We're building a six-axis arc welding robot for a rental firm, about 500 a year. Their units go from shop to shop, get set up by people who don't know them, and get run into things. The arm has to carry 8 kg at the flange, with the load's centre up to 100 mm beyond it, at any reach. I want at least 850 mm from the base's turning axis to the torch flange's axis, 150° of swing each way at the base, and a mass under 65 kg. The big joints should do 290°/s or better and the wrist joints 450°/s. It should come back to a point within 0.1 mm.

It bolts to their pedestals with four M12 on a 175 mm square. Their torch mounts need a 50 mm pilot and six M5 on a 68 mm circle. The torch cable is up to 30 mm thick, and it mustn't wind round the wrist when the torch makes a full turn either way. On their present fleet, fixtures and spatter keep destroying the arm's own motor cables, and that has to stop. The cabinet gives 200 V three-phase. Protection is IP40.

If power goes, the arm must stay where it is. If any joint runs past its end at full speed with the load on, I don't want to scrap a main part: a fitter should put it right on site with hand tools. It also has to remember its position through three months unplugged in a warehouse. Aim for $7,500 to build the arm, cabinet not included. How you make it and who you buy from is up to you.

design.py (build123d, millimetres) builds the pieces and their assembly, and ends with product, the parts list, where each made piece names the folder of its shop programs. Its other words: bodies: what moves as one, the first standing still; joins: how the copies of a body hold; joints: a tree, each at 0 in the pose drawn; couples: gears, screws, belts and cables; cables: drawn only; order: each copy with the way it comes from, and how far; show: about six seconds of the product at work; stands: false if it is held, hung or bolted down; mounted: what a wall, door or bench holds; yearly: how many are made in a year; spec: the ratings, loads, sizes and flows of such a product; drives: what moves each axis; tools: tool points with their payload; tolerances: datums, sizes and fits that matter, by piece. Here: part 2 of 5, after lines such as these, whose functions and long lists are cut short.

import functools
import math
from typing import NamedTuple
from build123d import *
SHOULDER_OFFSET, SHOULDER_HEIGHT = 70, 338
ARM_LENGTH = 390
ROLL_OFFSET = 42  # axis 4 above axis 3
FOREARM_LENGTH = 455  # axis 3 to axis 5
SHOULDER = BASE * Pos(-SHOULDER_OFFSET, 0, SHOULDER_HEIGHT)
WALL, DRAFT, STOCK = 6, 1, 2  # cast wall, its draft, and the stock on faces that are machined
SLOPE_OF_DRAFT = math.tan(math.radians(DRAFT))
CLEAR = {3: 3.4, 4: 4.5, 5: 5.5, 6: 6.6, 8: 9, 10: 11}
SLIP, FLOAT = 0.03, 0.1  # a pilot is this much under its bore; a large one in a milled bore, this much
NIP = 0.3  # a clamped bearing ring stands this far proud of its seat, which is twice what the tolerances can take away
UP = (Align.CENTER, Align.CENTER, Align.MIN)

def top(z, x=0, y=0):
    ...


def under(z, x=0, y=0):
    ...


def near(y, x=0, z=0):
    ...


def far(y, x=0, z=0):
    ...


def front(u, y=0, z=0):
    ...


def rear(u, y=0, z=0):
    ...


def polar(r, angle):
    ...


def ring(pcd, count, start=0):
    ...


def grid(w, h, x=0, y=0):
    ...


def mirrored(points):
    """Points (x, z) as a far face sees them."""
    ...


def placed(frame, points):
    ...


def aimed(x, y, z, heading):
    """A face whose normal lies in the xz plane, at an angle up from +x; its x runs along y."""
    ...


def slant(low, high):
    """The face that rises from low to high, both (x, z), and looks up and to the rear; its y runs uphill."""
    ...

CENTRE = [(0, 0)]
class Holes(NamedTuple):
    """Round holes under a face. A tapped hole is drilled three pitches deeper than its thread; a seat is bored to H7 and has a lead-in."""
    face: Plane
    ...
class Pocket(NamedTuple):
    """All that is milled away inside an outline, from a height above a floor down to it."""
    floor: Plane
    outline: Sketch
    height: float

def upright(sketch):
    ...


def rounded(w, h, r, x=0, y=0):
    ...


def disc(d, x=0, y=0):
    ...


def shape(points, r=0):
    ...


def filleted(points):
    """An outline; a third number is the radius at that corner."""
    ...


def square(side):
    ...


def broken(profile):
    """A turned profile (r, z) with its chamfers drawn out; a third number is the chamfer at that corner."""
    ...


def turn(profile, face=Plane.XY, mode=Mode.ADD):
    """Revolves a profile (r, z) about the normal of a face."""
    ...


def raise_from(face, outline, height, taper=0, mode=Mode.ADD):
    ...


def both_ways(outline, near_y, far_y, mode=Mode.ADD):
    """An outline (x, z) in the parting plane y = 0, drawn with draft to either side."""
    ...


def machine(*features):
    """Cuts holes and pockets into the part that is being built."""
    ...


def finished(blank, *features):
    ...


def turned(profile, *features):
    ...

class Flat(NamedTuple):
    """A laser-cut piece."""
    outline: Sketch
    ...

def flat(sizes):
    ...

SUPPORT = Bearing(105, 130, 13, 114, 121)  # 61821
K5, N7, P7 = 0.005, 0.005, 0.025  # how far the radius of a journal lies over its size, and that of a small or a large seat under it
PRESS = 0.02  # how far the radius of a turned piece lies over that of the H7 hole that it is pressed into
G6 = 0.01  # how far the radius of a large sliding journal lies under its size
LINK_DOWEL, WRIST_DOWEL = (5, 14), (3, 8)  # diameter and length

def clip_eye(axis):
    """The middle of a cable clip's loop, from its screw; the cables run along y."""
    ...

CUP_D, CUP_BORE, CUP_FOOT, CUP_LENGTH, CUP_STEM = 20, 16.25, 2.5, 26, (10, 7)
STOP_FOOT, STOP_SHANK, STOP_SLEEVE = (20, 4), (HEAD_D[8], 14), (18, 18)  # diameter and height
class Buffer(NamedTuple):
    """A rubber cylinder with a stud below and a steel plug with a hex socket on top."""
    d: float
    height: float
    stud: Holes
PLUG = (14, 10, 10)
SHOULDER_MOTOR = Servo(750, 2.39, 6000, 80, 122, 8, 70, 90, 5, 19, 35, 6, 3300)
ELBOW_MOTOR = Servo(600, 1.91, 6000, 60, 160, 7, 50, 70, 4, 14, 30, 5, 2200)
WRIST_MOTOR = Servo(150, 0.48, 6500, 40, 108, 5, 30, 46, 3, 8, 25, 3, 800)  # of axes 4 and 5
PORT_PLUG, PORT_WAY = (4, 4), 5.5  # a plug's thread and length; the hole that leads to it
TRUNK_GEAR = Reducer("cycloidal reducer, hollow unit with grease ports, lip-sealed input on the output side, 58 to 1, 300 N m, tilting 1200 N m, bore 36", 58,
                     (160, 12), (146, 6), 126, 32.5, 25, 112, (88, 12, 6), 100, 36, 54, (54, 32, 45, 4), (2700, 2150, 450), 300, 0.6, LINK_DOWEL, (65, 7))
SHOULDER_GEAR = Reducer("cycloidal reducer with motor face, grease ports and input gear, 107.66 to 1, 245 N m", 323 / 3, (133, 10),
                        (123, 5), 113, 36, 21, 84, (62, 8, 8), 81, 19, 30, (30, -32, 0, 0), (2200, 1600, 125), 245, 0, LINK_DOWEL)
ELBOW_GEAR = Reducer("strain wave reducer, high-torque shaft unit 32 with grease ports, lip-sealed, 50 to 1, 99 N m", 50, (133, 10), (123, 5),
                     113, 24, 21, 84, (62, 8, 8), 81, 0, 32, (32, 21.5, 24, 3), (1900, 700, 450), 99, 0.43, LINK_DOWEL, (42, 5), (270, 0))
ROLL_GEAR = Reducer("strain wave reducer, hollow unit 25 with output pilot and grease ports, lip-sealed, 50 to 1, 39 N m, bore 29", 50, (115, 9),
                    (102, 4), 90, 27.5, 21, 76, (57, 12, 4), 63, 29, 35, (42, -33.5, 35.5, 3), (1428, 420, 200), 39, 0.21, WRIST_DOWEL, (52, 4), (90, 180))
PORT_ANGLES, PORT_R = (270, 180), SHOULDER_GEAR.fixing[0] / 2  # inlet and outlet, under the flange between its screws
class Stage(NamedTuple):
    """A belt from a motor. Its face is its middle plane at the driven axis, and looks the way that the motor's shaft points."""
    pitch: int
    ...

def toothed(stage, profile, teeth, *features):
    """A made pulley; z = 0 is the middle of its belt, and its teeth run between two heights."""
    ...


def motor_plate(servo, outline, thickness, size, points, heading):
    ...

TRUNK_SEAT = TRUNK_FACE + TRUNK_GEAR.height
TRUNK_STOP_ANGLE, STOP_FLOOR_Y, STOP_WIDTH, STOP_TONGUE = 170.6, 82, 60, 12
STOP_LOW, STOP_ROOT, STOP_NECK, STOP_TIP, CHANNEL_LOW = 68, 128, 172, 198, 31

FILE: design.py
# ---------------------------------------------------------------- turret: its outside
SKIRT_R, SKIRT_LOW, SKIRT_KNEE, SKIRT_TOP, SKIRT_ROUND = 110, 171, 196, 224, 28
COLUMN_FRONT, COLUMN_REAR, COLUMN_HALF, COLUMN_ROUND = -90, 92, 72, 22
BACK = slant((COLUMN_REAR, 238), (-8, 298))
DRUM_R, DRUM_NEAR, DRUM_FAR = 73.5, -77, 86.5
INDEX_PAD, INDEX_Y = (32, 20, -SHOULDER_OFFSET + 4, 251), -78  # the zero mark of axis 2: width, height, x, z
STOP_AT, STOP_NEAR, STOP_FAR, STOP_BOSS_R = (4, 244), -78, 84, 14  # the posts, which the cheeks meet once the rear cups have begun to fold
LID_SIZE, LID_FACE = (88, 80), Plane(BACK.location * Pos(0, -8, 1))  # over the harness and the plugs of axis 2
# The two lugs on the skirt are the forward stops, which the arm's web meets at 156 degrees. They are hollow, and fold at 17 kN each over 10 mm and more.
LUG_D, LUG_BORE, LUG_LENGTH, LUG_CAP, LUG_SOCKET, LUG_BOSS_R = 24, 21, 25, 3, 4, 15.5
LUG_FACE, LUG_POINTS = aimed(-99, 0, 187, 160), [(58, 0), (-58, 0)]


def column_plan(inset):
    x0, x1, y = COLUMN_FRONT + inset, COLUMN_REAR - inset, COLUMN_HALF - inset
    lean = y * SLOPE_OF_DRAFT
    with BuildSketch() as plan:
        Polygon((x0 + lean, -y), (x1 - lean, -y), (x1, 0), (x1 - lean, y), (x0 + lean, y), (x0, 0), align=None)
        fillet(plan.vertices().filter_by(lambda v: abs(v.Y) > 1), COLUMN_ROUND - inset)
    return plan.sketch


def drum(r, x=0, z=0):
    """A joint's barrel across the arm, with draft from its middle."""
    y0, y1 = DRUM_NEAR - STOCK, DRUM_FAR + STOCK
    turn([(0, y0), (r + SLOPE_OF_DRAFT * y0, y0), (r, 0), (r - SLOPE_OF_DRAFT * y1, y1), (0, y1)], far(0, x, z))


@functools.cache
def turret_outer():
    with BuildPart() as body:
        raise_from(top(SKIRT_KNEE), column_plan(0), SHOULDER_HEIGHT + 30 - SKIRT_KNEE)
        split(bisect_by=Plane.XZ)
        split(bisect_by=Plane(BACK.location * Rot(0, -DRAFT, 0)), keep=Keep.BOTTOM)
        fillet(body.faces().sort_by(Axis.Z)[-1].edges().filter_by(lambda e: e.center().Y < -1), 6)
        mirror(about=Plane.XZ)
        with BuildSketch(Plane.YZ) as skirt:
            Polygon((0, SKIRT_LOW - STOCK - 4), (SKIRT_R, SKIRT_LOW - STOCK), (SKIRT_R, SKIRT_TOP), (0, SKIRT_TOP + 4), align=None)
            fillet(skirt.vertices().group_by(Axis.X)[-1].sort_by(Axis.Y)[-1], SKIRT_ROUND)
        revolve(axis=Axis.Z)
        fillet(body.edges(Select.NEW), 12)
        with BuildPart():
            raise_from(LUG_FACE.offset(-30), rounded(2 * (LUG_POINTS[0][0] + LUG_BOSS_R), 2 * LUG_BOSS_R, LUG_BOSS_R - 0.1), 31)
            split(bisect_by=top(SKIRT_LOW - STOCK))
        drum(DRUM_R, -SHOULDER_OFFSET, SHOULDER_HEIGHT)
        fillet(body.edges(Select.NEW), 4)
        corners = [LID_FACE.from_local_coords((0, v * (LID_SIZE[1] / 2 + 2), w)) for v, w in ((-1, -5), (1, -5), (1, STOCK + 1), (-1, STOCK + 1))]
        both_ways(shape([(p.X, p.Z) for p in corners]), -LID_SIZE[0] / 2 - 1, LID_SIZE[0] / 2 + 1)
        w, h, x, z = INDEX_PAD
        raise_from(near(0), rounded(w + 3, h + 3, 6, x, z), -INDEX_Y, DRAFT)
        turn([(0, STOP_NEAR - STOCK), (STOP_BOSS_R, STOP_NEAR - STOCK), (STOP_BOSS_R + 2, 0), (STOP_BOSS_R, STOP_FAR + STOCK), (0, STOP_FAR + STOCK)], far(0, *STOP_AT))
    return body.part


# ---------------------------------------------------------------- the two ends of a joint drum, alike at shoulder and elbow
# A support bearing's outer ring is pressed in, tight enough for 60 C, and a retainer clamps it against its shoulder; its inner ring floats on the stub.
GEAR_SEAT, DRUM_ROOM = 66, (-55, 54)
SUPPORT_FACE, SUPPORT_RECESS = DRUM_NEAR + 3, 146
RETAINER_Y = SUPPORT_FACE - NIP
SUPPORT_Y, SUPPORT_SHOULDER = RETAINER_Y + SUPPORT.width, SUPPORT.outer + 1  # the bottom of the support bearing's seat, and the bore behind it
RETAINER_POINTS = ring(137, 8, 22.5)
RETAINER = Flat(disc(144), 2.5, ((SUPPORT_SHOULDER, CENTRE), (CLEAR[3], RETAINER_POINTS)))


def make_bearing_retainer():
    return flat(RETAINER)


def drum_room(r, recess, x=0, z=0, mode=Mode.ADD):
    """The core of a drum, with a print at each end."""
    (y0, y1), seat, way, bore = DRUM_ROOM, SUPPORT.d / 2 - STOCK, SUPPORT_SHOULDER / 2 - STOCK, SHOULDER_GEAR.body / 2 - STOCK
    turn([(0, DRUM_NEAR - 25), (seat, DRUM_NEAR - 25), (seat, SUPPORT_Y - STOCK), (way, SUPPORT_Y - STOCK), (way, y0), (r, y0, 3), (r, y1, 2), (bore, y1),
          (bore, GEAR_SEAT + STOCK), (recess / 2 - STOCK, GEAR_SEAT + STOCK), (recess / 2 - STOCK, DRUM_FAR + 25), (0, DRUM_FAR + 25)], far(0, x, z), mode)


class DrumEnds(NamedTuple):
    near_face: Pocket
    near_recess: Holes
    bearing_seat: Holes
    bearing_shoulder: Holes
    retainer_threads: Holes
    far_face: Pocket
    recess: Holes
    gear_bore: Holes
    gear_threads: Holes


def drum_ends(r, recess, x=0, z=0, angle=0, bore_to=DRUM_ROOM[1] - 1):
    return DrumEnds(Pocket(near(DRUM_NEAR, x, z), disc(2 * r + 2), 4), Holes(near(DRUM_NEAR, x, z), CENTRE, SUPPORT_RECESS, SUPPORT_FACE - DRUM_NEAR, "flat"),
                    Holes(near(SUPPORT_FACE, x, z), CENTRE, SUPPORT.d - 2 * P7, SUPPORT_Y - SUPPORT_FACE, "seat"),
                    Holes(near(SUPPORT_Y, x, z), CENTRE, SUPPORT_SHOULDER, DRUM_ROOM[0] - SUPPORT_Y + 1, "flat"),
                    Holes(near(SUPPORT_FACE, x, z), RETAINER_POINTS, 3, 8, "tapped"),
                    Pocket(far(DRUM_FAR, x, z), disc(2 * r + 2), 4), Holes(far(DRUM_FAR, x, z), CENTRE, recess, DRUM_FAR - GEAR_SEAT, "flat"),
                    Holes(far(GEAR_SEAT, x, z), CENTRE, SHOULDER_GEAR.body, GEAR_SEAT - bore_to, "seat"),
                    Holes(far(GEAR_SEAT, x, z), placed(Rot(0, 0, angle), SHOULDER_GEAR.holes), 5, 13.5, "tapped"))


# ---------------------------------------------------------------- turret: its inside
TURRET_FLOOR, SHOULDER_RECESS = 230, 135
TRUNK_BACK = TRUNK_SEAT + TRUNK_GEAR.depth
SKIRT_ROOF, ROOF_R, SKIRT_THICK = STOP_TIP + 3, TRUNK_GEAR.flange[0] / 2 + 3, 10  # the skirt is solid over the rib, and over and behind the lugs
RIB_SWEEP, STOP_RIB_LOW = math.radians(180 - TRUNK_STOP_ANGLE), STOP_NECK + 2  # the rib's flanks lie flat on the tongue of the stop of axis 1
RIB_FLANK = [(r * math.tan(RIB_SWEEP) - STOP_TONGUE / 2 / math.cos(RIB_SWEEP), -r) for r in (ROOF_R, SKIRT_R - 4)]
STOP_RIB = [*RIB_FLANK, *[(-x, y) for x, y in RIB_FLANK[::-1]]]
ANVILS = [(62, -62), (62, 62)]  # solid posts under the places where the rear cups land
SHOULDER_TURN = -50  # the motor's plugs face the column
SHOULDER_UNIT = SHOULDER * far(GEAR_SEAT).location * Rot(0, 0, SHOULDER_TURN)
SHOULDER_MOTOR_PLACE = SHOULDER_UNIT * Pos(0, 0, -SHOULDER_GEAR.depth)
GREASE_Y, GALLERY_RING = 21, (6, 1)  # from each plug on the drum a gallery runs in a rib to a port of the reducer, where an O-ring seals it
GALLERIES = [Plane(far(GEAR_SEAT, -SHOULDER_OFFSET, SHOULDER_HEIGHT).location * Rot(0, 0, SHOULDER_TURN + angle)) for angle in PORT_ANGLES]
BRACKET_ANGLE, BRACKET_Y, BRACKET_LUG, BRACKET_POINTS = -SHOULDER_TURN, -45, 8, [(47.5, -7), (47.5, 7)]  # a lug beside a flat of the motor carries the harness bracket
BRACKET_FACE = Plane(near(BRACKET_Y, -SHOULDER_OFFSET, SHOULDER_HEIGHT).location * Rot(0, 0, BRACKET_ANGLE))


@functools.cache
def turret_room():
    x, z = -SHOULDER_OFFSET, SHOULDER_HEIGHT
    with BuildPart() as room:
        raise_from(top(TURRET_FLOOR), column_plan(WALL), 75)
        raise_from(BACK.offset(-WALL - 1), rounded(300, 400, 1), 100, mode=Mode.SUBTRACT)
        fillet(room.faces().sort_by(Axis.Z)[0].edges(), 3)
        for y0, y1 in ((-80, DRUM_ROOM[0]), (DRUM_ROOM[1], 80)):
            raise_from(far(y0, x, z), disc(2 * DRUM_R - 4), y1 - y0, mode=Mode.SUBTRACT)
        for point in ANVILS:
            raise_from(top(TURRET_FLOOR), rounded(36, 30, 8, *point), 45, mode=Mode.SUBTRACT)
        drum_room(DRUM_R - WALL - 0.5, SHOULDER_RECESS, x, z)
        for face in GALLERIES:
            raise_from(face.offset(GREASE_Y - 9 - GEAR_SEAT), rounded(18, 16, 4, SHOULDER_GEAR.body / 2 + 7.3), DRUM_ROOM[1] - GREASE_Y + 10, mode=Mode.SUBTRACT)
        raise_from(BRACKET_FACE.offset(-BRACKET_LUG), rounded(28, 26, 4, SHOULDER_MOTOR.square / 2 + 16), BRACKET_LUG + STOCK, mode=Mode.SUBTRACT)
        with BuildSketch(Plane.XZ) as skirt:
            boss, bore = TRUNK_SEAT - STOCK, TRUNK_GEAR.body / 2 - STOCK
            Polygon((0, 145), (SKIRT_R - 7, 145), (SKIRT_R - 7, SKIRT_TOP - 7), (ROOF_R - 2, SKIRT_TOP - 6.5), (ROOF_R - 3.5, boss),
                    (bore, boss), (bore, TURRET_FLOOR + 5), (0, TURRET_FLOOR + 5), align=None)
            fillet(skirt.vertices().group_by(Axis.X)[-1].sort_by(Axis.Y)[-1], SKIRT_ROUND - 7)
        revolve(axis=Axis.Z)
        raise_from(top(STOP_RIB_LOW), shape(STOP_RIB, 2), SKIRT_TOP - STOP_RIB_LOW, mode=Mode.SUBTRACT)
        roof = [(SKIRT_R, SKIRT_TOP), (ROOF_R - 5, SKIRT_TOP), (ROOF_R - 5, TRUNK_SEAT + 1), (ROOF_R, TRUNK_SEAT + 1), (ROOF_R, SKIRT_ROOF, 2)]
        wall = [(SKIRT_R - SKIRT_THICK, SKIRT_ROOF, 3), (SKIRT_R - SKIRT_THICK, SKIRT_LOW - STOCK), (SKIRT_R, SKIRT_LOW - STOCK)]
        for middle, arc, outline in ((180, 90, roof + wall), (270, 30, [*roof, (SKIRT_R, SKIRT_ROOF)])):
            revolve(Rot(0, 0, middle - arc / 2) * Plane.XZ.location * filleted(outline), Axis.Z, arc, mode=Mode.SUBTRACT)
    return room.part


SHOULDER_ENDS = drum_ends(DRUM_R, SHOULDER_RECESS, -SHOULDER_OFFSET, SHOULDER_HEIGHT, SHOULDER_TURN, GEAR_SEAT - SHOULDER_GEAR.depth - 2)
SKIRT_RIM = Pocket(under(SKIRT_LOW), disc(2 * SKIRT_R + 40), 7)
TURRET_BOSS = Holes(under(TRUNK_SEAT - STOCK), CENTRE, TRUNK_GEAR.flange[0] + 2, STOCK, "flat")
TURRET_BORE = Holes(under(TRUNK_SEAT), CENTRE, TRUNK_GEAR.body, TURRET_FLOOR - TRUNK_SEAT + 2, "seat")
TURRET_THREADS = Holes(under(TRUNK_SEAT), TRUNK_GEAR.holes, 6, 14.5, "tapped")
BRACKET_SEAT = Pocket(BRACKET_FACE, rounded(24, 36, 6.5, 45), STOCK + 1)
BRACKET_THREADS = Holes(BRACKET_FACE, BRACKET_POINTS, 4, BRACKET_LUG + 1.5, "tapped")
TURRET_LID = Flat(rounded(*LID_SIZE, 6), 2, ((CLEAR[4], grid(LID_SIZE[0] - 12, LID_SIZE[1] - 12)),))
TURRET_LID_SEAT = Pocket(LID_FACE, rounded(LID_SIZE[0] + 16, LID_SIZE[1] + 14, 9), 4)
TURRET_WINDOW = Pocket(LID_FACE.offset(-10), rounded(64, 62, 9), 10)
TURRET_LID_THREADS = Holes(LID_FACE, TURRET_LID.holes[0][1], 4, 9.5, "tapped")
STOP_SPOTS = [Holes(face, CENTRE, 2 * STOP_BOSS_R + 2, STOCK, "flat") for face in (near(STOP_NEAR - STOCK, *STOP_AT), far(STOP_FAR + STOCK, *STOP_AT))]
STOP_SOCKETS = [Holes(spot.face.offset(-STOCK), CENTRE, STOP_FOOT[0], 2.5, "seat") for spot in STOP_SPOTS]
STOP_THREADS = [Holes(seat.face.offset(-seat.depth), CENTRE, 8, 18, "tapped") for seat in STOP_SOCKETS]
INDEX_THREADS = Holes(near(INDEX_Y, *INDEX_PAD[2:]), [(-9, 0), (9, 0)], 4, 7, "tapped")
SKIRT_THREADS = Holes(near(-SKIRT_R, 0, 182), [(0, 0), (20, 0)], 4, 10.5, "tapped")  # for the zero gauge of axis 1
COLUMN_THREAD = Holes(near(-COLUMN_HALF, 62, 242), CENTRE, 6, 8, "tapped")  # for a hose hanger; a plug shuts it
LUG_SPOTS = Holes(LUG_FACE.offset(10), LUG_POINTS, 2 * LUG_BOSS_R + 1, 10, "flat")
LUG_SEATS = Holes(LUG_FACE, LUG_POINTS, LUG_D, LUG_SOCKET, "seat")
GREASE_THREADS = [Holes(Plane(face.from_local_coords((DRUM_R, 0, GREASE_Y - GEAR_SEAT)), (0, 1, 0), face.x_dir), CENTRE, 6, 9, "tapped") for face in GALLERIES]
GALLERY_SEATS = [Holes(face, [(PORT_R, 0)], GALLERY_RING[0] + 2 * GALLERY_RING[1], 0.75 * GALLERY_RING[1], "flat") for face in GALLERIES]
GALLERY_HOLES = [Holes(face, [(PORT_R, 0)], 5, GEAR_SEAT - GREASE_Y + 3) for face in GALLERIES]
SKIRT_LUG = [(0, LUG_LENGTH - LUG_CAP), (LUG_BORE / 2, LUG_LENGTH - LUG_CAP), (LUG_BORE / 2, 0), (LUG_D / 2 + PRESS, 0, 0.5), (LUG_D / 2 + PRESS, LUG_LENGTH, 1.5), (0, LUG_LENGTH)]
LUG_THREAD = Holes(top(LUG_LENGTH), CENTRE, 6, LUG_CAP + 2, "tapped")  # a screw in it jacks the lug out of its socket


@functools.cache
def turret_blank():
    return turret_outer() - turret_room()


def make_turret():
    return finished(turret_blank(), *SHOULDER_ENDS, SKIRT_RIM, TURRET_BOSS, TURRET_BORE, TURRET_THREADS, BRACKET_SEAT, BRACKET_THREADS,
                    TURRET_LID_SEAT, TURRET_WINDOW, TURRET_LID_THREADS, *STOP_SPOTS, *STOP_SOCKETS, *STOP_THREADS, INDEX_THREADS, SKIRT_THREADS,
                    COLUMN_THREAD, LUG_SPOTS, LUG_SEATS, *GALLERY_SEATS, *GALLERY_HOLES, *GREASE_THREADS)


def make_turret_lid():
    return flat(TURRET_LID)


def make_skirt_lug():
    return turned(SKIRT_LUG, LUG_THREAD)


# The harness bracket reaches through the stub and over the motor's end; axis 2 is its z. Its clip stands behind that axis and to one side,
# so that the loop needs the same length at both ends of the range, and the whole of it shares the bending.
BRACKET_T, BRACKET_BEND, BRACKET_WIDTH, BRACKET_HEIGHT = 2.5, 2.5, 26, 53
BRACKET_NOSE, BRACKET_LEG, BRACKET_HEEL = -25, 36, 53  # from the axis
LOOP_HEADING, LOOP_START = 97, (-18, 10)  # the way that the clip points, and its eye along and across that way
BRACKET_CLIP = Pos(0, 0, BRACKET_HEIGHT) * Rot(0, 0, LOOP_HEADING - BRACKET_ANGLE) * Pos(*LOOP_START) * Rot(0, 0, 90) * Pos(-clip_eye(3).position.X, 0)
BRACKET_EAR = (28, 25)  # the nose is widened under the clip's screw: how far from its end, and from the middle
BRACKET_HOLES = Holes(top(BRACKET_T), BRACKET_POINTS, CLEAR[4], BRACKET_T + 0.5)
BRACKET_THREAD = Holes(top(BRACKET_HEIGHT), placed(BRACKET_CLIP, CENTRE), 4, BRACKET_T + 1.5, "tapped")


def bracket_ear(nose):
    return filleted([(nose, 0), (nose, -BRACKET_EAR[1], 10), (nose + BRACKET_EAR[0], -BRACKET_EAR[1], 4), (nose + BRACKET_EAR[0], 0)])


def make_harness_bracket():
    t, leg, high = BRACKET_T, BRACKET_LEG, BRACKET_HEIGHT
    inner, outer = [(leg + t, t), (leg, high - t)], [(leg, 0), (leg + t, high)]
    with BuildPart() as bracket:
        with BuildSketch(Plane.XZ) as side:
            Polygon(outer[0], (BRACKET_HEEL, 0), (BRACKET_HEEL, t), inner[0], outer[1], (BRACKET_NOSE, high), (BRACKET_NOSE, high - t), inner[1], align=None)
            for corners, r in ((inner, BRACKET_BEND), (outer, BRACKET_BEND + t)):
                fillet([v for v in side.vertices() if any(math.dist((v.X, v.Y), p) < 0.01 for p in corners)], r)
        extrude(amount=BRACKET_WIDTH / 2, both=True)
        raise_from(top(high - t), bracket_ear(BRACKET_NOSE), t)
        machine(BRACKET_HOLES, BRACKET_THREAD)
    return bracket.part


# ---------------------------------------------------------------- upper arm: its outside; z runs from axis 2 to axis 3
ARM_HALF, COVER_T = 122.5, 3  # over the cheeks; the flat covers lie on them
CHEEK_NEAR, CHEEK_FAR = -80, 89  # their inner faces
ARM_END_R, ARM_BULGE, ARM_THROAT, ARM_THROAT_R, ARM_BLEND = 70.5, 118, -8, 380, 14  # the bowed outline at the covers
# The gaps between the cheeks, below and above the web. The web's heel carries the rear cups; its nose and a shallow dish let the skirt pass as the lugs fold.
FORK_LOW = [(-100, -100), (150, -100), (150, 179), (76, 105), (-4, 83), (-12, 104), (-19, 140), (-100, 140)]
FORK_HIGH = [(-100, ARM_LENGTH + 100, 14), (-100, 214, 14), (-14, 214, 5), (-7, 257, 32), (150, 264, 14), (150, ARM_LENGTH + 100, 14)]
DISH_R, DISH_AT = 130, (-135.5, 0, 156)
WEB_ROOM = [(2, 92, 9), (59, 109, 9), (150, 200), (150, 258), (2, 251.5, 22)]
CHEEK_PADS = 74.5, 85  # radii of the stock on the near cheek's inner face, which is milled where the drums and the dust ring run
# The seats of the stop cups: x, y, z and heading. Two on the heel land on the turret's back at 76 degrees. Those of axis 3 stand on a lug in each cheek,
# and lie square to the roll housing's ear when folded and to the elbow's ear when thrown back.
CUP_SEATS = [(96, -57, 128, -45), (96, 57, 128, -45), (35, -67, 289.5, 166), (42, 72, 296, 38.5)]
CUP_LUG, CUP_LUG_WIDTHS = [(STOCK, 12.5), (-15, 12.5), (-50, -25), (STOCK, -50)], (23, 30)  # along the cup and toward axis 3
AXLES = [(0, 0), (0, ARM_LENGTH)]
COVER_POINTS = [*[(x, z if end < 1 else ARM_LENGTH - z) for end in (0, 1) for x, z in (polar(66.5, a) for a in (231, -4, 108))], (1, 186), (109, 186)]
HATCH_AT, HATCH_SIZE = Pos(80, 213) * Rot(0, 0, -6), (36, 162)
TIE_BAR_AT, TIE_BAR_POINTS = Pos(-23, ARM_LENGTH + 31) * Rot(0, 0, 40), [(u, 0) for u in (-37.5, -22.5, 22.5, 37.5)]


def arm_outline(grow=0.0):
    """Two round ends, a convex back that is tangent to them and a concave front."""
    half, r = ARM_LENGTH / 2, ARM_END_R + grow
    c = (half**2 - (ARM_BULGE - ARM_END_R) ** 2) / (2 * (ARM_BULGE - ARM_END_R))
    k = r / math.hypot(c, half)
    with BuildSketch() as outline:
        with BuildLine():
            ThreePointArc((c * k, -half * k), (ARM_BULGE + grow, half), (c * k, ARM_LENGTH + half * k))
            ThreePointArc((c * k, ARM_LENGTH + half * k), (0, ARM_LENGTH + r), (-r, ARM_LENGTH))
            Line((-r, ARM_LENGTH), (-r, 0))
            ThreePointArc((-r, 0), (0, -r), (c * k, -half * k))
        make_face()
        with BuildSketch(mode=Mode.SUBTRACT):
            with Locations((ARM_THROAT - ARM_THROAT_R, half)):
                Circle(ARM_THROAT_R - grow)
            with Locations(*AXLES):
                Circle(r, mode=Mode.SUBTRACT)
        fillet(outline.vertices().filter_by(lambda v: -r + 5 < v.X < 0 and 0 < v.Y < ARM_LENGTH), ARM_BLEND - grow)
    return upright(outline.sketch)


@functools.cache
def arm_outer(grow=0):
    with BuildPart() as body:
        both_ways(arm_outline(ARM_HALF * SLOPE_OF_DRAFT + grow), -ARM_HALF - STOCK, ARM_HALF + STOCK)
    return body.part


@functools.cache
def arm_forks():
    with BuildPart() as gaps:
        for outline in (shape(FORK_LOW, 14), filleted(FORK_HIGH)):
            raise_from(near(CHEEK_FAR), outline, CHEEK_FAR - CHEEK_NEAR)
        fillet(gaps.edges().filter_by(lambda e: abs(e.start_point().Y - e.end_point().Y) < 0.01), 4)
        for (x, _, z, heading), side, y, width in zip(CUP_SEATS[2:], (-1, 1), (CHEEK_NEAR, CHEEK_FAR), CUP_LUG_WIDTHS):
            lug = Pos(x, z) * Rot(0, 0, heading) * shape([(a, side * b) for a, b in CUP_LUG], 3)
            extrude(near(y).location * lug, width, dir=(0, -side, 0), mode=Mode.SUBTRACT)
        with BuildPart(mode=Mode.SUBTRACT):
            for (x, z), r in zip(AXLES, CHEEK_PADS):
                raise_from(far(CHEEK_NEAR, x, z), disc(2 * r), STOCK)
            add(arm_outer(), mode=Mode.INTERSECT)
        with BuildPart():
            with Locations(Pos(*DISH_AT) * Rot(0, 90, 0)):
                Sphere(DISH_R)
            split(bisect_by=rear(18))
    return gaps.part


# ---------------------------------------------------------------- upper arm: its inside and the drive of axis 3
RIM, NEAR_FLOOR, FAR_FLOOR = 6.5, CHEEK_NEAR - WALL, CHEEK_FAR + WALL
GEAR_FACE = GEAR_SEAT + SHOULDER_GEAR.height
ELBOW_BELT = Stage(5, 15, 120, 40, 29, far(112, 0, ARM_LENGTH), 72, ELBOW_MOTOR, 21, 90)
ELBOW_MOTOR_AT = (ELBOW_BELT.motor_face.origin.X, ELBOW_BELT.motor_face.origin.Z)

ELBOW_PLATE_POINTS = grid(46, 94)
ELBOW_PLATE = motor_plate(ELBOW_MOTOR, rounded(66, 112, 8), 5, 5, ELBOW_PLATE_POINTS, ELBOW_BELT.heading)
HUB_SEAT, HUB_FACE, HUB_D, HUB_FLANGE, HUB_RING = 98, 103, 100, 122, ring(111, 12)
HUB_PINS, HUB_POINTS = [HUB_RING[1], HUB_RING[-1]], [HUB_RING[0], *HUB_RING[2:-1]]  # two flush dowels, over which the elbow's belt runs, and ten screws
HUB_FRAMES = [Pos(x, z) * Rot(0, 0, ELBOW_BELT.heading) for x, z in mirrored(AXLES)]
# A stub has a millimetre of room in its cheek: the support bearing centres it, and only then are its screws done up.
STUB_SEAT, STUB_WAY, STUB_D, STUB_POINTS = -89, SUPPORT.bore + 1, 123, ring(115, 8, 22.5)
POST_Y, POST_POINTS, POST_TURNS = -117, [(80, 140), (16, ARM_LENGTH - 111.5)], (180, 8)  # the posts of the two cable clips
COUPLER_AT, COUPLER_Y, COUPLER_POINTS = (44, 208), -96, [(-28, 0), (28, 0)]  # the harness of elbow and forearm is plugged in here
ELBOW_ZERO = polar(78, ELBOW_BELT.heading)  # with the forearm square to the arm, a gauge pin goes through the far cheek into the elbow


@functools.cache
def arm_room():
    """The core: a pocket in each cheek with two prints outside it, and the hollow of the web."""
    with BuildSketch() as pocket:
        add(arm_outline(-RIM))
        with Locations(*COVER_POINTS[6:]):
            RectangleRounded(13, 13, 6, mode=Mode.SUBTRACT)
        with Locations(*COVER_POINTS[:6]):
            Circle(5, mode=Mode.SUBTRACT)
    with BuildSketch() as low:
        add(pocket.sketch)
        with Locations(*AXLES):
            Circle(ARM_END_R - 1, mode=Mode.SUBTRACT)
    with BuildSketch() as web:
        add(arm_outline(1 - WALL))
        add(filleted(WEB_ROOM), mode=Mode.INTERSECT)
        fillet(web.vertices().filter_by(lambda v: v.X > 100), 9)
    with BuildPart() as room:
        for floor, step, way in ((NEAR_FLOOR, STUB_SEAT - STOCK, -1), (FAR_FLOOR, HUB_SEAT + STOCK, 1)):
            extrude(near(floor).location * low.sketch, abs(step - floor), dir=(0, way, 0))
            extrude(near(step).location * pocket.sketch, ARM_HALF + STOCK - abs(step), dir=(0, way, 0))
            for x, z in AXLES:
                extrude(near(way * (ARM_HALF + STOCK), x, z).location * square(84), 25, dir=(0, way, 0), taper=5 * DRAFT)
        for x, z in AXLES:
            raise_from(near(CHEEK_NEAR + STOCK, x, z), disc(STUB_WAY - 2 * STOCK), CHEEK_NEAR - STUB_SEAT + 2 * STOCK)
            raise_from(far(CHEEK_FAR, x, z), disc(HUB_D - 2 * STOCK), HUB_SEAT + STOCK - CHEEK_FAR)
        with BuildPart() as hollow:
            raise_from(near(CHEEK_FAR - 7), web.sketch, CHEEK_FAR - 7 - CHEEK_NEAR)
            fillet(hollow.faces().filter_by(Axis.Y).edges(), 3)
            raise_from(ELBOW_BELT.motor_face.offset(-18), disc(13, *ELBOW_PLATE_POINTS[3]), 10, -5 * DRAFT, Mode.SUBTRACT)  # a boss where one thread meets the heel
        raise_from(near(FAR_FLOOR), rounded(78, 76, 8, ELBOW_MOTOR_AT[0] - 4, ELBOW_MOTOR_AT[1]), 14)
        raise_from(near(CHEEK_NEAR + 1), rounded(88, 46, 14, ELBOW_MOTOR_AT[0] - 12, ELBOW_MOTOR_AT[1] - 12), WALL + 1)
        for y, points in ((POST_Y, POST_POINTS), (COUPLER_Y, placed(Pos(*COUPLER_AT), COUPLER_POINTS))):
            high = NEAR_FLOOR - y + STOCK
            for x, z in points:
                turn([(0, 0), (5 + SLOPE_OF_DRAFT * high, 0), (5, high), (0, high)], near(NEAR_FLOOR, x, z), Mode.SUBTRACT)
    return room.part


ARM_FACES = Pocket(near(-ARM_HALF), rounded(400, 1000, 1), 4), Pocket(far(ARM_HALF), rounded(400, 1000, 1), 4)
STUB_WAYS = Holes(near(-ARM_HALF), AXLES, STUB_D + 2, ARM_HALF + STUB_SEAT, "flat")
STUB_BORES = Holes(near(STUB_SEAT), AXLES, STUB_WAY, CHEEK_NEAR - STUB_SEAT + STOCK + 1, "seat")
STUB_THREADS = Holes(near(STUB_SEAT), [p for axle in AXLES for p in placed(Pos(*axle), STUB_POINTS)], 4, CHEEK_NEAR - STUB_SEAT + 1.5, "tapped")
HUB_WAYS = Holes(far(ARM_HALF), mirrored(AXLES), HUB_FLANGE + 2, ARM_HALF - HUB_SEAT, "flat")
HUB_BORES = Holes(far(HUB_SEAT), mirrored(AXLES), HUB_D, HUB_SEAT - CHEEK_FAR + 1, "seat")
HUB_THREADS = Holes(far(HUB_SEAT), [p for frame in HUB_FRAMES for p in placed(frame, HUB_POINTS)], 5, HUB_SEAT - CHEEK_FAR + 1.7, "tapped")
HUB_DOWELS = Holes(far(HUB_SEAT), [p for frame in HUB_FRAMES for p in placed(frame, HUB_PINS)], LINK_DOWEL[0], HUB_SEAT - CHEEK_FAR + 1.5, "reamed")
COVER_THREADS = Holes(near(-ARM_HALF), COVER_POINTS, 3, 8, "tapped"), Holes(far(ARM_HALF), mirrored(COVER_POINTS), 3, 8, "tapped")
POST_SEATS = Holes(near(POST_Y - STOCK), POST_POINTS, 13, STOCK, "flat")
POST_THREADS = Holes(near(POST_Y), POST_POINTS, 4, 9, "tapped")
COUPLER_SEATS = Holes(near(COUPLER_Y - STOCK, *COUPLER_AT), COUPLER_POINTS, 13, STOCK, "flat")
COUPLER_THREADS = Holes(near(COUPLER_Y, *COUPLER_AT), COUPLER_POINTS, 4, 8, "tapped")
CUP_FACES = [aimed(*seat) for seat in CUP_SEATS]
CUP_SPOTS = [Pocket(face, rounded(36, 36, 9, 7, -7) if k == 2 else disc(CUP_D + 2), 3) for k, face in enumerate(CUP_FACES)]  # on the narrow lug the seat runs out
CUP_HOLES = [Holes(face, CENTRE, CUP_STEM[0], CUP_STEM[1] + 1, "reamed", 0.6) for face in CUP_FACES]
CHEEK_FACES = [Pocket(far(CHEEK_NEAR, x, z), disc(2 * r + 4), 4) for (x, z), r in zip(AXLES, CHEEK_PADS)]
ARM_ZERO_HOLES = (Holes(under(-ARM_END_R - 0.7, 0, NEAR_FLOOR), CENTRE, 4, 6, "reamed"),  # with the arm upright, it stands over the gauge on the turret's pad
                  Holes(far(FAR_FLOOR, 0, ARM_LENGTH), [ELBOW_ZERO], 4, WALL + 1.5, "reamed"))
ELBOW_PLATE_SEAT = Pocket(ELBOW_BELT.motor_face, rounded(70, 118, 8), 5)
ELBOW_PLATE_THREADS = Holes(ELBOW_BELT.motor_face, ELBOW_PLATE_POINTS, 5, 10.7, "tapped")
CHEEK_BUFFER = Buffer(15, 15, Holes(top(0), CENTRE, 4, 6))  # a knock guard on the far cheek; it ends no axis's travel
CHEEK_BUFFER_THREAD = Holes(Plane(Rot(0, -8, 0) * under(-ARM_END_R - 0.4, 0, 108).location), CENTRE, 4, 10.5, "tapped")
HATCH_POINTS = [(0, 73), (-11, -73), (11, -73)]
FAR_COVER = Flat(arm_outline(), COVER_T, ((CLEAR[3], COVER_POINTS),))
NEAR_COVER = FAR_COVER._replace(holes=((CLEAR[3], COVER_POINTS + placed(TIE_BAR_AT, TIE_BAR_POINTS)),),
                                windows=(HATCH_AT * rounded(22, 126, 8),), threads=((3, placed(HATCH_AT, HATCH_POINTS)),))
HATCH = Flat(rounded(*HATCH_SIZE, 5), 2, ((CLEAR[3], HATCH_POINTS),))
TIE_BAR = Flat(rounded(84, 10, 4), 3, threads=((3, TIE_BAR_POINTS),))
# A torn belt frees its axis from the brake: a label on each cover says that the arm must be propped before anyone reaches under it.
# The words are printed in black on the yellow, and are left out here.
PROP_LABEL = Flat(rounded(80, 30, 3), 1)
PROP_LABEL_FACES = near(-ARM_HALF - COVER_T, 0, ARM_LENGTH - 18), far(ARM_HALF + COVER_T, 0, ARM_LENGTH - 18)


@functools.cache
def arm_blank():
    return arm_outer() - arm_forks() - arm_room()


def make_upper_arm():
    return finished(arm_blank(), *ARM_FACES, STUB_WAYS, STUB_BORES, STUB_THREADS, HUB_WAYS, HUB_BORES, HUB_THREADS, HUB_DOWELS, *COVER_THREADS,
                    POST_SEATS, POST_THREADS, COUPLER_SEATS, COUPLER_THREADS, *CHEEK_FACES, *CUP_SPOTS, *CUP_HOLES, *ARM_ZERO_HOLES,
                    ELBOW_PLATE_SEAT, ELBOW_PLATE_THREADS, CHEEK_BUFFER_THREAD)


def make_near_cover():
    return flat(NEAR_COVER)


def make_far_cover():
    return flat(FAR_COVER)


def make_hatch():
    return flat(HATCH)


def make_tie_bar():
    return flat(TIE_BAR)


def make_propping_label():
    return flat(PROP_LABEL)


def make_elbow_motor_plate():
    return flat(ELBOW_PLATE)


# A hub joins the far cheek to a reducer's output face, which is its z = 0. A stub carries the near cheek, and slides in its bearing; its z = 0 is its seat on the cheek.
HUB_LENGTH, HUB_SHOULDER, HUB_BORE = HUB_FACE - GEAR_FACE, HUB_SEAT - GEAR_FACE, 36
HUB = [(HUB_BORE / 2, 0, 0.5), (SHOULDER_GEAR.output / 2, 0), (SHOULDER_GEAR.output / 2, -2.5, 0.5), ((HUB_D - FLOAT) / 2, -2.5, 0.5),
       ((HUB_D - FLOAT) / 2, HUB_SHOULDER), (HUB_FLANGE / 2, HUB_SHOULDER, 0.3), (HUB_FLANGE / 2, HUB_LENGTH, 0.5), (HUB_BORE / 2, HUB_LENGTH, 0.5)]
HUB_COUNTERBORES = Holes(top(HUB_LENGTH), SHOULDER_GEAR.out.points, 14.5, 8.5, "flat")
HUB_GEAR_HOLES = Holes(top(HUB_LENGTH - 8.5), SHOULDER_GEAR.out.points, CLEAR[8], HUB_LENGTH - 8)
HUB_FLANGE_HOLES = Holes(top(HUB_LENGTH), HUB_POINTS, CLEAR[5], HUB_FACE - HUB_SEAT + 0.5)
HUB_SLOT = SHOULDER_GEAR.slot(top(HUB_LENGTH), HUB_LENGTH + 0.5)
HUB_FLANGE_DOWELS = Holes(top(HUB_LENGTH), HUB_PINS, LINK_DOWEL[0], HUB_FACE - HUB_SEAT + 1.5, "reamed")
STUB_FLANGE, STUB_END, STUB_BORE = 5, STUB_SEAT - SUPPORT_Y, 95
STUB = [(STUB_BORE / 2, STUB_END, 0.5), (SUPPORT.bore / 2 - G6, STUB_END, 1), (SUPPORT.bore / 2 - G6, 0), (STUB_D / 2, 0, 0.3),
        (STUB_D / 2, STUB_FLANGE, 0.5), (STUB_BORE / 2, STUB_FLANGE, 1)]
STUB_RING, STUB_GROOVE = (102, 1.5), (SUPPORT.bore - 2.4, STUB_END + 5.5, 2)  # an O-ring keeps the sliding ring from creeping round
STUB_HOLES = Holes(top(STUB_FLANGE), STUB_POINTS, CLEAR[4], STUB_FLANGE + 0.5)
LINER_BORE, LINER_FACE = 90, STUB_FLANGE + 5  # the harness lies on acetal in the stub, and passes over the screw heads on its collar
# A bead on the liner's end snaps out behind the stub, and keeps it there when the cold has shrunk it loose
LINER_R, LINER_END = STUB_BORE / 2 + 0.05, STUB_END - 3.5
BEAD_HEIGHT, BEAD_LAND, BEAD_BACK = 0.75, 0.8, STUB_END - 0.2
LINER_BEAD = [(LINER_R - 0.3, LINER_END), (LINER_R + BEAD_HEIGHT, BEAD_BACK - BEAD_LAND), (LINER_R + BEAD_HEIGHT, BEAD_BACK), (LINER_R, BEAD_BACK)]
STUB_LINER = [(LINER_BORE / 2, LINER_END, 1), *LINER_BEAD, (LINER_R, STUB_FLANGE), (53, STUB_FLANGE, 0.3), (53, LINER_FACE, 1), (LINER_BORE / 2, LINER_FACE, 2.5)]
ELBOW_PULLEY_FOOT = GEAR_SEAT + ELBOW_GEAR.input[1] - ELBOW_BELT.face.origin.Y  # its shank reaches through the hub to the reducer's input
ELBOW_PULLEY = [(0, ELBOW_PULLEY_FOOT - 4), (6 - SLIP / 2, ELBOW_PULLEY_FOOT - 4, 0.5), (6 - SLIP / 2, ELBOW_PULLEY_FOOT),
                (16, ELBOW_PULLEY_FOOT, 0.5), (16, -8), (ELBOW_BELT.tip, -8), (ELBOW_BELT.tip, 8), (0, 8)]
ELBOW_PULLEY_RECESS = Holes(top(8), CENTRE, 31, 8, "flat")
ELBOW_PULLEY_HOLES = Holes(top(0), ELBOW_GEAR.inlet.points, CLEAR[3], 0.5 - ELBOW_PULLEY_FOOT)


def groove(d, start, width):
    return [(d / 2, start), (d / 2 + 5, start), (d / 2 + 5, start + width), (d / 2, start + width)]


def make_hub():
    return turned(HUB, HUB_COUNTERBORES, HUB_GEAR_HOLES, HUB_FLANGE_HOLES, HUB_SLOT, HUB_FLANGE_DOWELS)


def make_stub():
    with BuildPart() as stub:
        turn(STUB)
        turn(groove(*STUB_GROOVE), mode=Mode.SUBTRACT)
        machine(STUB_HOLES)
    return stub.part


def make_stub_liner():
    return turned(STUB_LINER)


# The bought coupler: a block with six sockets, and the plugs of the power and encoder cables of axes 4 to 6. Its cables run along y.
COUPLER, COUPLER_EAR, COUPLER_WAYS = (46, 20, 23), 4, [(x, z) for x in (-15, 0, 15) for z in (17, 6)]


def make_coupler_block():
    with BuildPart() as block:
        Box(*COUPLER, align=UP)
        raise_from(top(0), rounded(2 * COUPLER_POINTS[1][0] + 10, 12, 4), COUPLER_EAR)
        machine(Holes(top(COUPLER_EAR), COUPLER_POINTS, CLEAR[4], COUPLER_EAR, "flat"))
    return block.part


def make_coupler_plugs():
    with BuildPart() as plugs:
        with Locations(*[(x, (COUPLER[1] + PLUG[1]) / 2, z) for x, z in COUPLER_WAYS]):
            Box(*PLUG)
        chamfer(plugs.edges().filter_by(Axis.Y).group_by(Axis.Z)[-1], 2)
    return plugs.part


def make_elbow_pulley():
    return toothed(ELBOW_BELT, ELBOW_PULLEY, (-8, 8), ELBOW_PULLEY_RECESS, ELBOW_PULLEY_HOLES)


# ---------------------------------------------------------------- elbow: its outside
ELBOW_R, ELBOW_RECESS = 84, 146
PAD_U, PAD_BACK_U, PLATE_U, SEAM_U = 76, 58, 86, 96  # the pad on the elbow, the roll housing's plate, the seam of axis 4
ROLL_R = 68
TAIL_U, TAIL_R = -92, 37
PAD_CORNERS = [(68, -38), (0, -42), (-40, -39), (-68, -13), (-69.5, 30), (-68, 92), (0, 98), (68, 92), (69.5, 30)]  # seen from the front, near side to the right
PAD_POINTS = [(59, -25), (-33, -28), (-59, -7), (-60, 84), (60, 84)]
ELBOW_EAR, ELBOW_EAR_Y = [(-40, 64), (-59, 93), (-74, 93), (-74, 30)], (36, 84)  # x, z; it meets the cup in the far cheek
FEEDER_BOSS, FEEDER_BOSS_Y = (-47, 90), -54  # x, z of the boss for a feeder bracket
ROLL_BELT = Stage(3, 9, 76, 48, 32, front(40.5, 0, ROLL_OFFSET), -75, WRIST_MOTOR, 13.5, 0)


def pad_outline(ear=()):
    """The elbow's pad; or the roll housing's plate, with an ear in place of the first corner."""
    with BuildSketch() as outline:
        add(filleted([*ear, *[(x, y, 8) for x, y in PAD_CORNERS[bool(ear):]]]))
        with Locations((0, ROLL_OFFSET)):
            Circle(ROLL_R)
        fillet(outline.vertices().filter_by(lambda v: abs(math.hypot(v.X, v.Y - ROLL_OFFSET) - ROLL_R) < 0.01 and v.Y > 80), 12)
    return outline.sketch


def tail(inset=0, mode=Mode.ADD):
    """The cone round axis 4, and the box below it that holds the motor."""
    end = TAIL_U - STOCK + inset * 1.4
    turn([(0, end - 1.5 * (inset == 0)), (TAIL_R - inset, end), (ROLL_R - 3 - inset, PAD_BACK_U + 3), (0, PAD_BACK_U + 3)], front(0, z=ROLL_OFFSET), mode)
    y = ROLL_BELT.motor_face.origin.Y
    both_ways(rounded(70 - 2 * inset, 76 - 2 * inset, 10 - inset, -TAIL_U - 36, -1), y - 36 + inset, y + 42 - inset, mode)


@functools.cache
def elbow_outer():
    with BuildPart() as pad:
        raise_from(front(PAD_BACK_U - 5), pad_outline(), 35)
        with BuildPart(mode=Mode.INTERSECT):
            both_ways(rounded(PAD_U + STOCK + 2.4 - PAD_BACK_U, 300, 1, -(PAD_U + STOCK + PAD_BACK_U) / 2), -75, 75)
    with BuildPart() as body:
        drum(ELBOW_R)
        with BuildPart():
            tail()
        fillet(body.edges(Select.NEW), 3)
        add(pad.part)
        raise_from(near(0), disc(20, *FEEDER_BOSS), -FEEDER_BOSS_Y, DRAFT)
        fillet(body.edges(Select.NEW), 3)
        raise_from(far(ELBOW_EAR_Y[0]), shape(mirrored(ELBOW_EAR), 3), ELBOW_EAR_Y[1] - ELBOW_EAR_Y[0], DRAFT)
    return body.part


# ---------------------------------------------------------------- elbow: its inside and the drive of axis 4
ELBOW_UNIT = far(GEAR_SEAT).location
ROLL_SEAT_U, ROLL_SPIGOT = 83, 112
ROLL_FACE_U = ROLL_SEAT_U + ROLL_GEAR.height
ROLL_POSTS, ROLL_POST_LENGTH = [(26, 2), (-30, -10)], 45  # from the motor's axis
MOTOR_WAY = (76, 45, 7, 13, -10.5)  # the pad's opening for the motor: width, height, corner, middle


def roll_plate_outline():
    with BuildSketch() as outline:
        RectangleRounded(44, 42, 4)
        for x, y in ROLL_POSTS:
            SlotCenterPoint((x * 0.7, y), (x, y), 14)
        fillet(outline.vertices().filter_by(lambda v: abs(abs(v.X) - 22) < 0.01 and abs(v.Y) < 12), 1.5)
    return outline.sketch


ROLL_PLATE = motor_plate(WRIST_MOTOR, roll_plate_outline(), 4, 5, ROLL_POSTS, ROLL_BELT.heading)


@functools.cache
def elbow_room():
    with BuildPart() as room:
        drum_room(ELBOW_R - WALL, ELBOW_RECESS)
        with BuildPart() as tunnel:
            tail(WALL)
            raise_from(front(30, z=ROLL_OFFSET), disc(ROLL_SPIGOT - 2 * STOCK), PAD_U - 5)
            w, h, r, x, z = MOTOR_WAY
            raise_from(front(30), rounded(w - 2 * STOCK, h - 2 * STOCK, r, x, z), PAD_U - 5)
            raise_from(rear(TAIL_U + 10, z=ROLL_OFFSET), disc(40), 35)
            raise_from(far(DRUM_ROOM[1]), disc(2 * ELBOW_R - 14), 30, mode=Mode.SUBTRACT)
        add(tunnel.part)
        for point in PAD_POINTS[:2]:
            raise_from(front(PAD_BACK_U + 1), disc(13, *point), 20, mode=Mode.SUBTRACT)
    return room.part


ELBOW_ENDS = drum_ends(ELBOW_R, ELBOW_RECESS)
ELBOW_PAD = Pocket(front(PAD_U), rounded(144, 196, 11, 0, 33), 12)
ELBOW_MOUTH = Holes(front(PAD_U, z=ROLL_OFFSET), CENTRE, ROLL_SPIGOT, 8, "seat")
ELBOW_MOTOR_WAY = Pocket(front(45), rounded(*MOTOR_WAY), PAD_U - 45)
PAD_THREADS = Holes(front(PAD_U), PAD_POINTS, 5, 11.5, "tapped")
TAIL_FACE = rear(TAIL_U, z=ROLL_OFFSET)
TAIL_SEAT = Pocket(TAIL_FACE, disc(2 * TAIL_R + 6), 5)
TAIL_POST = (0, -9)  # the lid carries the clip that grips the harness between axes 3 and 4
TAIL_LID = Flat(disc(68), 2, ((CLEAR[4], [TAIL_POST]), (CLEAR[3], ring(54, 3, 90))))
TAIL_THREADS = Holes(TAIL_FACE, TAIL_LID.holes[1][1], 3, 7.5, "tapped")
DRIVER_SPOTS = Holes(rear(TAIL_U), placed(rear(0).location.inverse() * ROLL_BELT.motor_face.location, ROLL_POSTS), 15, 2.5, "flat")
DRIVER_HOLES = Holes(rear(TAIL_U + DRIVER_SPOTS.depth), DRIVER_SPOTS.points, 10, 9)  # in line with the screws that set the belt; rubber plugs shut them
FEEDER_THREADS = (Holes(near(FEEDER_BOSS_Y, *FEEDER_BOSS), CENTRE, 8, 12, "tapped"),  # the second keeps the feeder's bracket from turning
                  Holes(top(ROLL_OFFSET + ROLL_R, -(PAD_U + PAD_BACK_U) / 2), CENTRE, 6, 7, "tapped"))
ELBOW_PORT_WAYS = ELBOW_GEAR.ways_in(ELBOW_R, PORT_WAY, ELBOW_R - ELBOW_RECESS / 2 + 1, unit=ELBOW_UNIT)
ELBOW_ZERO_HOLE = Holes(far(DRUM_FAR), [ELBOW_ZERO], 4, 8, "reamed")
DUST_RING = Flat(disc(2 * ELBOW_R - 3), 2, ((SUPPORT_RECESS + 1, CENTRE),))


@functools.cache
def elbow_blank():
    return elbow_outer() - elbow_room()


def make_elbow_housing():
    return finished(elbow_blank(), *ELBOW_ENDS, ELBOW_PAD, ELBOW_MOUTH, ELBOW_MOTOR_WAY, PAD_THREADS, TAIL_SEAT, TAIL_THREADS,
                    DRIVER_SPOTS, DRIVER_HOLES, *FEEDER_THREADS, *ELBOW_PORT_WAYS, ELBOW_ZERO_HOLE)


def make_tail_lid():
    return flat(TAIL_LID)


def make_dust_ring():
    return flat(DUST_RING)


def make_roll_motor_plate():
    return flat(ROLL_PLATE)


# The roll housing lies on the pad, which is its z = 0.
ROLL_PLATE_T, ROLL_RIM, ROLL_SEAT = PLATE_U - PAD_U, SEAM_U - PAD_U, ROLL_SEAT_U - PAD_U
ROLL_RECESS = Holes(top(ROLL_RIM, 0, ROLL_OFFSET), CENTRE, ROLL_GEAR.flange[0] + 2, ROLL_RIM - ROLL_SEAT, "flat")
ROLL_BORE = Holes(top(ROLL_SEAT, 0, ROLL_OFFSET), CENTRE, ROLL_GEAR.body, ROLL_SEAT + 4.5, "seat")
ROLL_THREADS = Holes(ROLL_BORE.face, ROLL_GEAR.holes, 4, ROLL_SEAT + 5.5, "tapped")
PAD_HOLES = Holes(top(ROLL_PLATE_T), PAD_POINTS, CLEAR[5], ROLL_PLATE_T + 0.5)
EAR_SIDE, EAR_HEIGHT, EAR_X, EAR_Y = 26, 24, 77, PAD_CORNERS[1][1]  # the ear that meets the cup in the near cheek; its outer, lower corner
ROLL_EAR = rounded(EAR_SIDE, EAR_SIDE, 3, EAR_X - EAR_SIDE / 2, EAR_Y + EAR_SIDE / 2)
ROLL_OUTLINE = pad_outline([(PAD_CORNERS[0][0] + 0.5, EAR_Y + EAR_SIDE, 5.1), (EAR_X, EAR_Y + EAR_SIDE, 3), (EAR_X, EAR_Y, 3)])
EAR_COUNTERBORE = Holes(top(EAR_HEIGHT), PAD_POINTS[:1], 10, EAR_HEIGHT - ROLL_PLATE_T, "flat")
EAR_RELIEF = Pocket(under(8), rounded(16, EAR_SIDE + 14, 5.5, EAR_X + 2, -EAR_Y - EAR_SIDE / 2), 8)  # it clears the elbow's drum and the dust ring
ROLL_NOTCH = Pocket(top(ROLL_RIM - 7, 0, ROLL_OFFSET), rounded(14, 12, 3.5, ROLL_R + 4), 7)  # takes the zero gauge of axis 4
ROLL_PORT_WAYS = ROLL_GEAR.ways_in(ROLL_R + 2, PORT_WAY, 12, unit=ROLL_BORE.face.location)
ROLL_POST_THREADS = Holes(under(0), mirrored(placed(front(0).location.inverse() * ROLL_BELT.motor_face.location, ROLL_POSTS)), 5, 9.5, "tapped")
ROLL_POST_STUD, ROLL_POST_HOLE = Holes(top(ROLL_POST_LENGTH + 8), CENTRE, 5, 8), Holes(under(0), CENTRE, 5, 10, "flat")


def make_roll_housing():
    with BuildPart() as housing:
        raise_from(top(0), ROLL_OUTLINE, ROLL_PLATE_T)
        raise_from(top(ROLL_PLATE_T), ROLL_EAR, EAR_HEIGHT - ROLL_PLATE_T)
        turn([(0, -4), ((ROLL_SPIGOT - SLIP) / 2, -4, 0.5), ((ROLL_SPIGOT - SLIP) / 2, 0), (ROLL_R - 1, 0), (ROLL_R - 1, ROLL_PLATE_T),
              (ROLL_R, ROLL_PLATE_T), (ROLL_R, ROLL_RIM, 0.5), (0, ROLL_RIM)], top(0, 0, ROLL_OFFSET))
        machine(ROLL_RECESS, ROLL_BORE, ROLL_THREADS, EAR_COUNTERBORE, PAD_HOLES, EAR_RELIEF, ROLL_NOTCH, *ROLL_PORT_WAYS, ROLL_POST_THREADS)
    return housing.part


def make_roll_post():
    """A bought hexagon spacer with a stud on top."""
    with BuildPart() as post:
        with BuildSketch():
            RegularPolygon(5, 6, major_radius=False, rotation=30)
        extrude(amount=ROLL_POST_LENGTH)
        raise_from(ROLL_POST_STUD.face.offset(-ROLL_POST_STUD.depth), disc(ROLL_POST_STUD.d), ROLL_POST_STUD.depth)
        machine(ROLL_POST_HOLE)
    return post.part


ROLL_PULLEY = [(14.5, -5.5, 0.5), (ROLL_BELT.tip, -5.5), (ROLL_BELT.tip, 5.5), (24, 5.5), (24, 12.5, 0.5), (21, 12.5, 0.5), (21, 9), (14.5, 9, 0.5)]
ROLL_PULLEY_HOLES = Holes(under(-5.5), ROLL_GEAR.inlet.points, CLEAR[3], 15)
ROLL_TUBE = [(11.5, -75, 1), (13.5, -75, 0.5), (13.5, 0), (22 - SLIP, 0, 0.3), (22 - SLIP, 5, 0.5), (11.5, 5, 2)]  # z = 0 is the reducer's output face


def make_roll_pulley():
    return toothed(ROLL_BELT, ROLL_PULLEY, (-5.5, 5.5), ROLL_PULLEY_HOLES)


def make_roll_guide_tube():
    return turned(ROLL_TUBE)


# ---------------------------------------------------------------- neck; its z is u
NECK_R, NECK_FLANGE_U, NECK_BLEND = 46, 114, 12
NECK_COLLAR_U, NECK_COLLAR_R, ROOT_U, ROOT_FACE_U = 227, 66, 235, 245
NECK_BORE, NECK_FLOOR_U, ROOT_SPIGOT = NECK_R - WALL, ROLL_FACE_U + 8, 82
ROOT_PCD = 118
ROOT_POINTS = ring(ROOT_PCD, 8, 22.5)
NECK_TUBE = [(NECK_R, NECK_COLLAR_U - 10), (NECK_R, NECK_FLANGE_U + 4)]
NECK_REAR = [(ROLL_R, NECK_FLANGE_U), (ROLL_R, SEAM_U + 1, 0.5), (46, SEAM_U + 1, 0.5), (46, ROLL_FACE_U - 2.5), (ROLL_GEAR.output / 2, ROLL_FACE_U - 2.5, 0.3),
             (ROLL_GEAR.output / 2, ROLL_FACE_U), (22, ROLL_FACE_U, 0.5), (22, ROLL_FACE_U + 5), (18, ROLL_FACE_U + 5)]
NECK_FRONT = [(18, NECK_FLOOR_U), (NECK_BORE, NECK_FLOOR_U), (NECK_BORE, ROOT_U - 7), (ROOT_SPIGOT / 2, ROOT_U - 7), (ROOT_SPIGOT / 2, ROOT_U, 0.5),
              (NECK_COLLAR_R, ROOT_U, 0.5), (NECK_COLLAR_R, NECK_COLLAR_U), (NECK_R + 5, NECK_COLLAR_U), (NECK_R + 5, NECK_COLLAR_U - 5.5)]
NECK_GEAR_HOLES = Holes(under(ROLL_FACE_U), ROLL_GEAR.out.points, CLEAR[4], 9)
NECK_NOTCH = Pocket(under(SEAM_U + 9), ROLL_NOTCH.outline, 8)
NECK_COLLAR_HOLES = Holes(top(ROOT_U), ROOT_POINTS, CLEAR[5], 9)
NECK_SLOT = ROLL_GEAR.slot(under(ROLL_FACE_U), 4)
NECK_COLLAR_DOWEL = Holes(top(ROOT_U), [(0, ROOT_PCD / 2)], LINK_DOWEL[0], 9.5, "reamed")


def neck_body(rear, front):
    """The neck as cast between its two ends."""
    with BuildPart() as neck:
        with BuildSketch(Plane.XZ) as half:
            add(shape(broken([*rear, *front, *NECK_TUBE])))
            fillet(half.vertices().filter_by(lambda v: abs(v.X - NECK_R) < 0.01 and abs(v.Y - NECK_TUBE[1][1]) < 0.01), NECK_BLEND)
        revolve(axis=Axis.Z)
    return neck.part


def make_neck():
    return finished(neck_body(NECK_REAR, NECK_FRONT), NECK_GEAR_HOLES, NECK_SLOT, NECK_NOTCH, NECK_COLLAR_HOLES, NECK_COLLAR_DOWEL)


# ---------------------------------------------------------------- forearm: its outside
RIM_Y, SIDE_Y, CROWN_Y = -62, -26, -95.5  # the cover's seam, the inner face of the side arm's tip, the cover's top
BELLY_Y, BELLY_CROWN_U, BELLY_ARCH = 63, 365, 450  # the belly's far face is arched over the motor of axis 5
TIP_R, SIDE_TOP, COVER_REAR_U = 45, 46, 256
BELLY_LOW, BELLY_KNEE, BELLY_NOSE, BELLY_TOP, BELLY_END_U = -65, (385, -57), (410, -48), 8, 393
# The cover's sections: height, inset, and how far the rear end draws forward and its top down.
COVER_ROWS = [(0, 3, 0, 0), (11, 4, 3, 3), (21, 6.5, 7, 7), (27, 10, 10, 10), (31.5, 15, 12, 12), (RIM_Y - CROWN_Y, 22, 14, 12)]
COVER_WALL, COVER_LIP = 3.5, 5.5  # the dome stands inside a lip, on which its screws bear
DOME_POINTS = [(-FOREARM_LENGTH - 40, 0), (-408, -42.5), (-276, -58.5), (-408, 40.5), (-276, 40.5)]
PARTING_Y = RIM_Y - STOCK
SIDE_STEP_Y = -57.5  # beside its rib the side arm is thin, and lets the head pass
SIDE_RIB = [(PARTING_Y, 28.5), (SIDE_STEP_Y, 28), (-50, 24.5), (-38, 15.5), (SIDE_Y - 0.5, 9), (SIDE_Y - 0.5, -17), (SIDE_STEP_Y, -25), (PARTING_Y, -25.5)]  # y, z
SIDE_GUSSET = [(-ROOT_U - 2, 36), (-315, 14), (-315, 0), (-ROOT_U - 2, 0)]


def side_outline(inset=0.0, rear_u=COVER_REAR_U, drop=0):
    r, x = TIP_R - inset, -FOREARM_LENGTH
    with BuildSketch() as outline:
        with BuildLine():
            FilletPolyline((x, -r), (-BELLY_NOSE[0], BELLY_NOSE[1] + inset), (-BELLY_KNEE[0], BELLY_KNEE[1] + inset),
                           (-rear_u - inset, BELLY_LOW + inset), (-rear_u - inset, SIDE_TOP - inset - drop), (x, r), radius=10)
            ThreePointArc((x, r), (x - r, 0), (x, -r))
        make_face()
    return upright(outline.sketch)


def belly_outline(inset=0):
    return shape([(-ROOT_U - 2, BELLY_LOW + 0.5 + inset), (inset - BELLY_END_U, BELLY_KNEE[1] + 1 + inset),
                  (inset - BELLY_END_U, BELLY_TOP + 1.5 - inset), (-ROOT_U - 2, BELLY_TOP + 1.5 - inset)], 17 - inset)


def arch(inset, r):
    """Trims the belly or its room to the arch of the far face, and rounds that face's edge."""
    raise_from(top(-100), disc(2 * (BELLY_ARCH - inset), -BELLY_CROWN_U, BELLY_Y - BELLY_ARCH), 200, mode=Mode.INTERSECT)
    fillet(faces().sort_by(Axis.Y)[-1].edges(), r)


@functools.cache
def forearm_outer():
    back = far(PARTING_Y)
    with BuildPart() as body:
        raise_from(back, upright(belly_outline().mirror(Plane.XZ)), BELLY_Y + 12 - PARTING_Y, DRAFT)
        raise_from(back, upright(side_outline(0, ROOT_U + 1).mirror(Plane.XZ)), SIDE_STEP_Y - PARTING_Y, DRAFT)
        fillet(body.edges(Select.NEW).filter_by(lambda e: e.center().Y > PARTING_Y + 0.1 and e.center().X < -ROOT_FACE_U - 10), 2)
        arch(0, 11)
        raise_from(rear(FOREARM_LENGTH), shape(SIDE_RIB), FOREARM_LENGTH - ROOT_U - 2)
        raise_from(back, shape(mirrored(SIDE_GUSSET), 5), -40 - PARTING_Y, 3 * DRAFT)
        raise_from(near(-52), rounded(40, 200, 1, 15 - ROOT_FACE_U), 20, mode=Mode.SUBTRACT)  # nothing stands out beside the flange
        raise_from(back, disc(2 * TIP_R - 0.2, -FOREARM_LENGTH), SIDE_Y - PARTING_Y, DRAFT)
        turn([(0, ROOT_U - 5 - STOCK), (ROOT_SPIGOT / 2 + STOCK, ROOT_U - 5 - STOCK), (ROOT_SPIGOT / 2 + STOCK, ROOT_U - STOCK),
              (ROLL_R, ROOT_U - STOCK), (ROLL_R, ROOT_FACE_U), (0, ROOT_FACE_U + 3)], front(0))
    return body.part
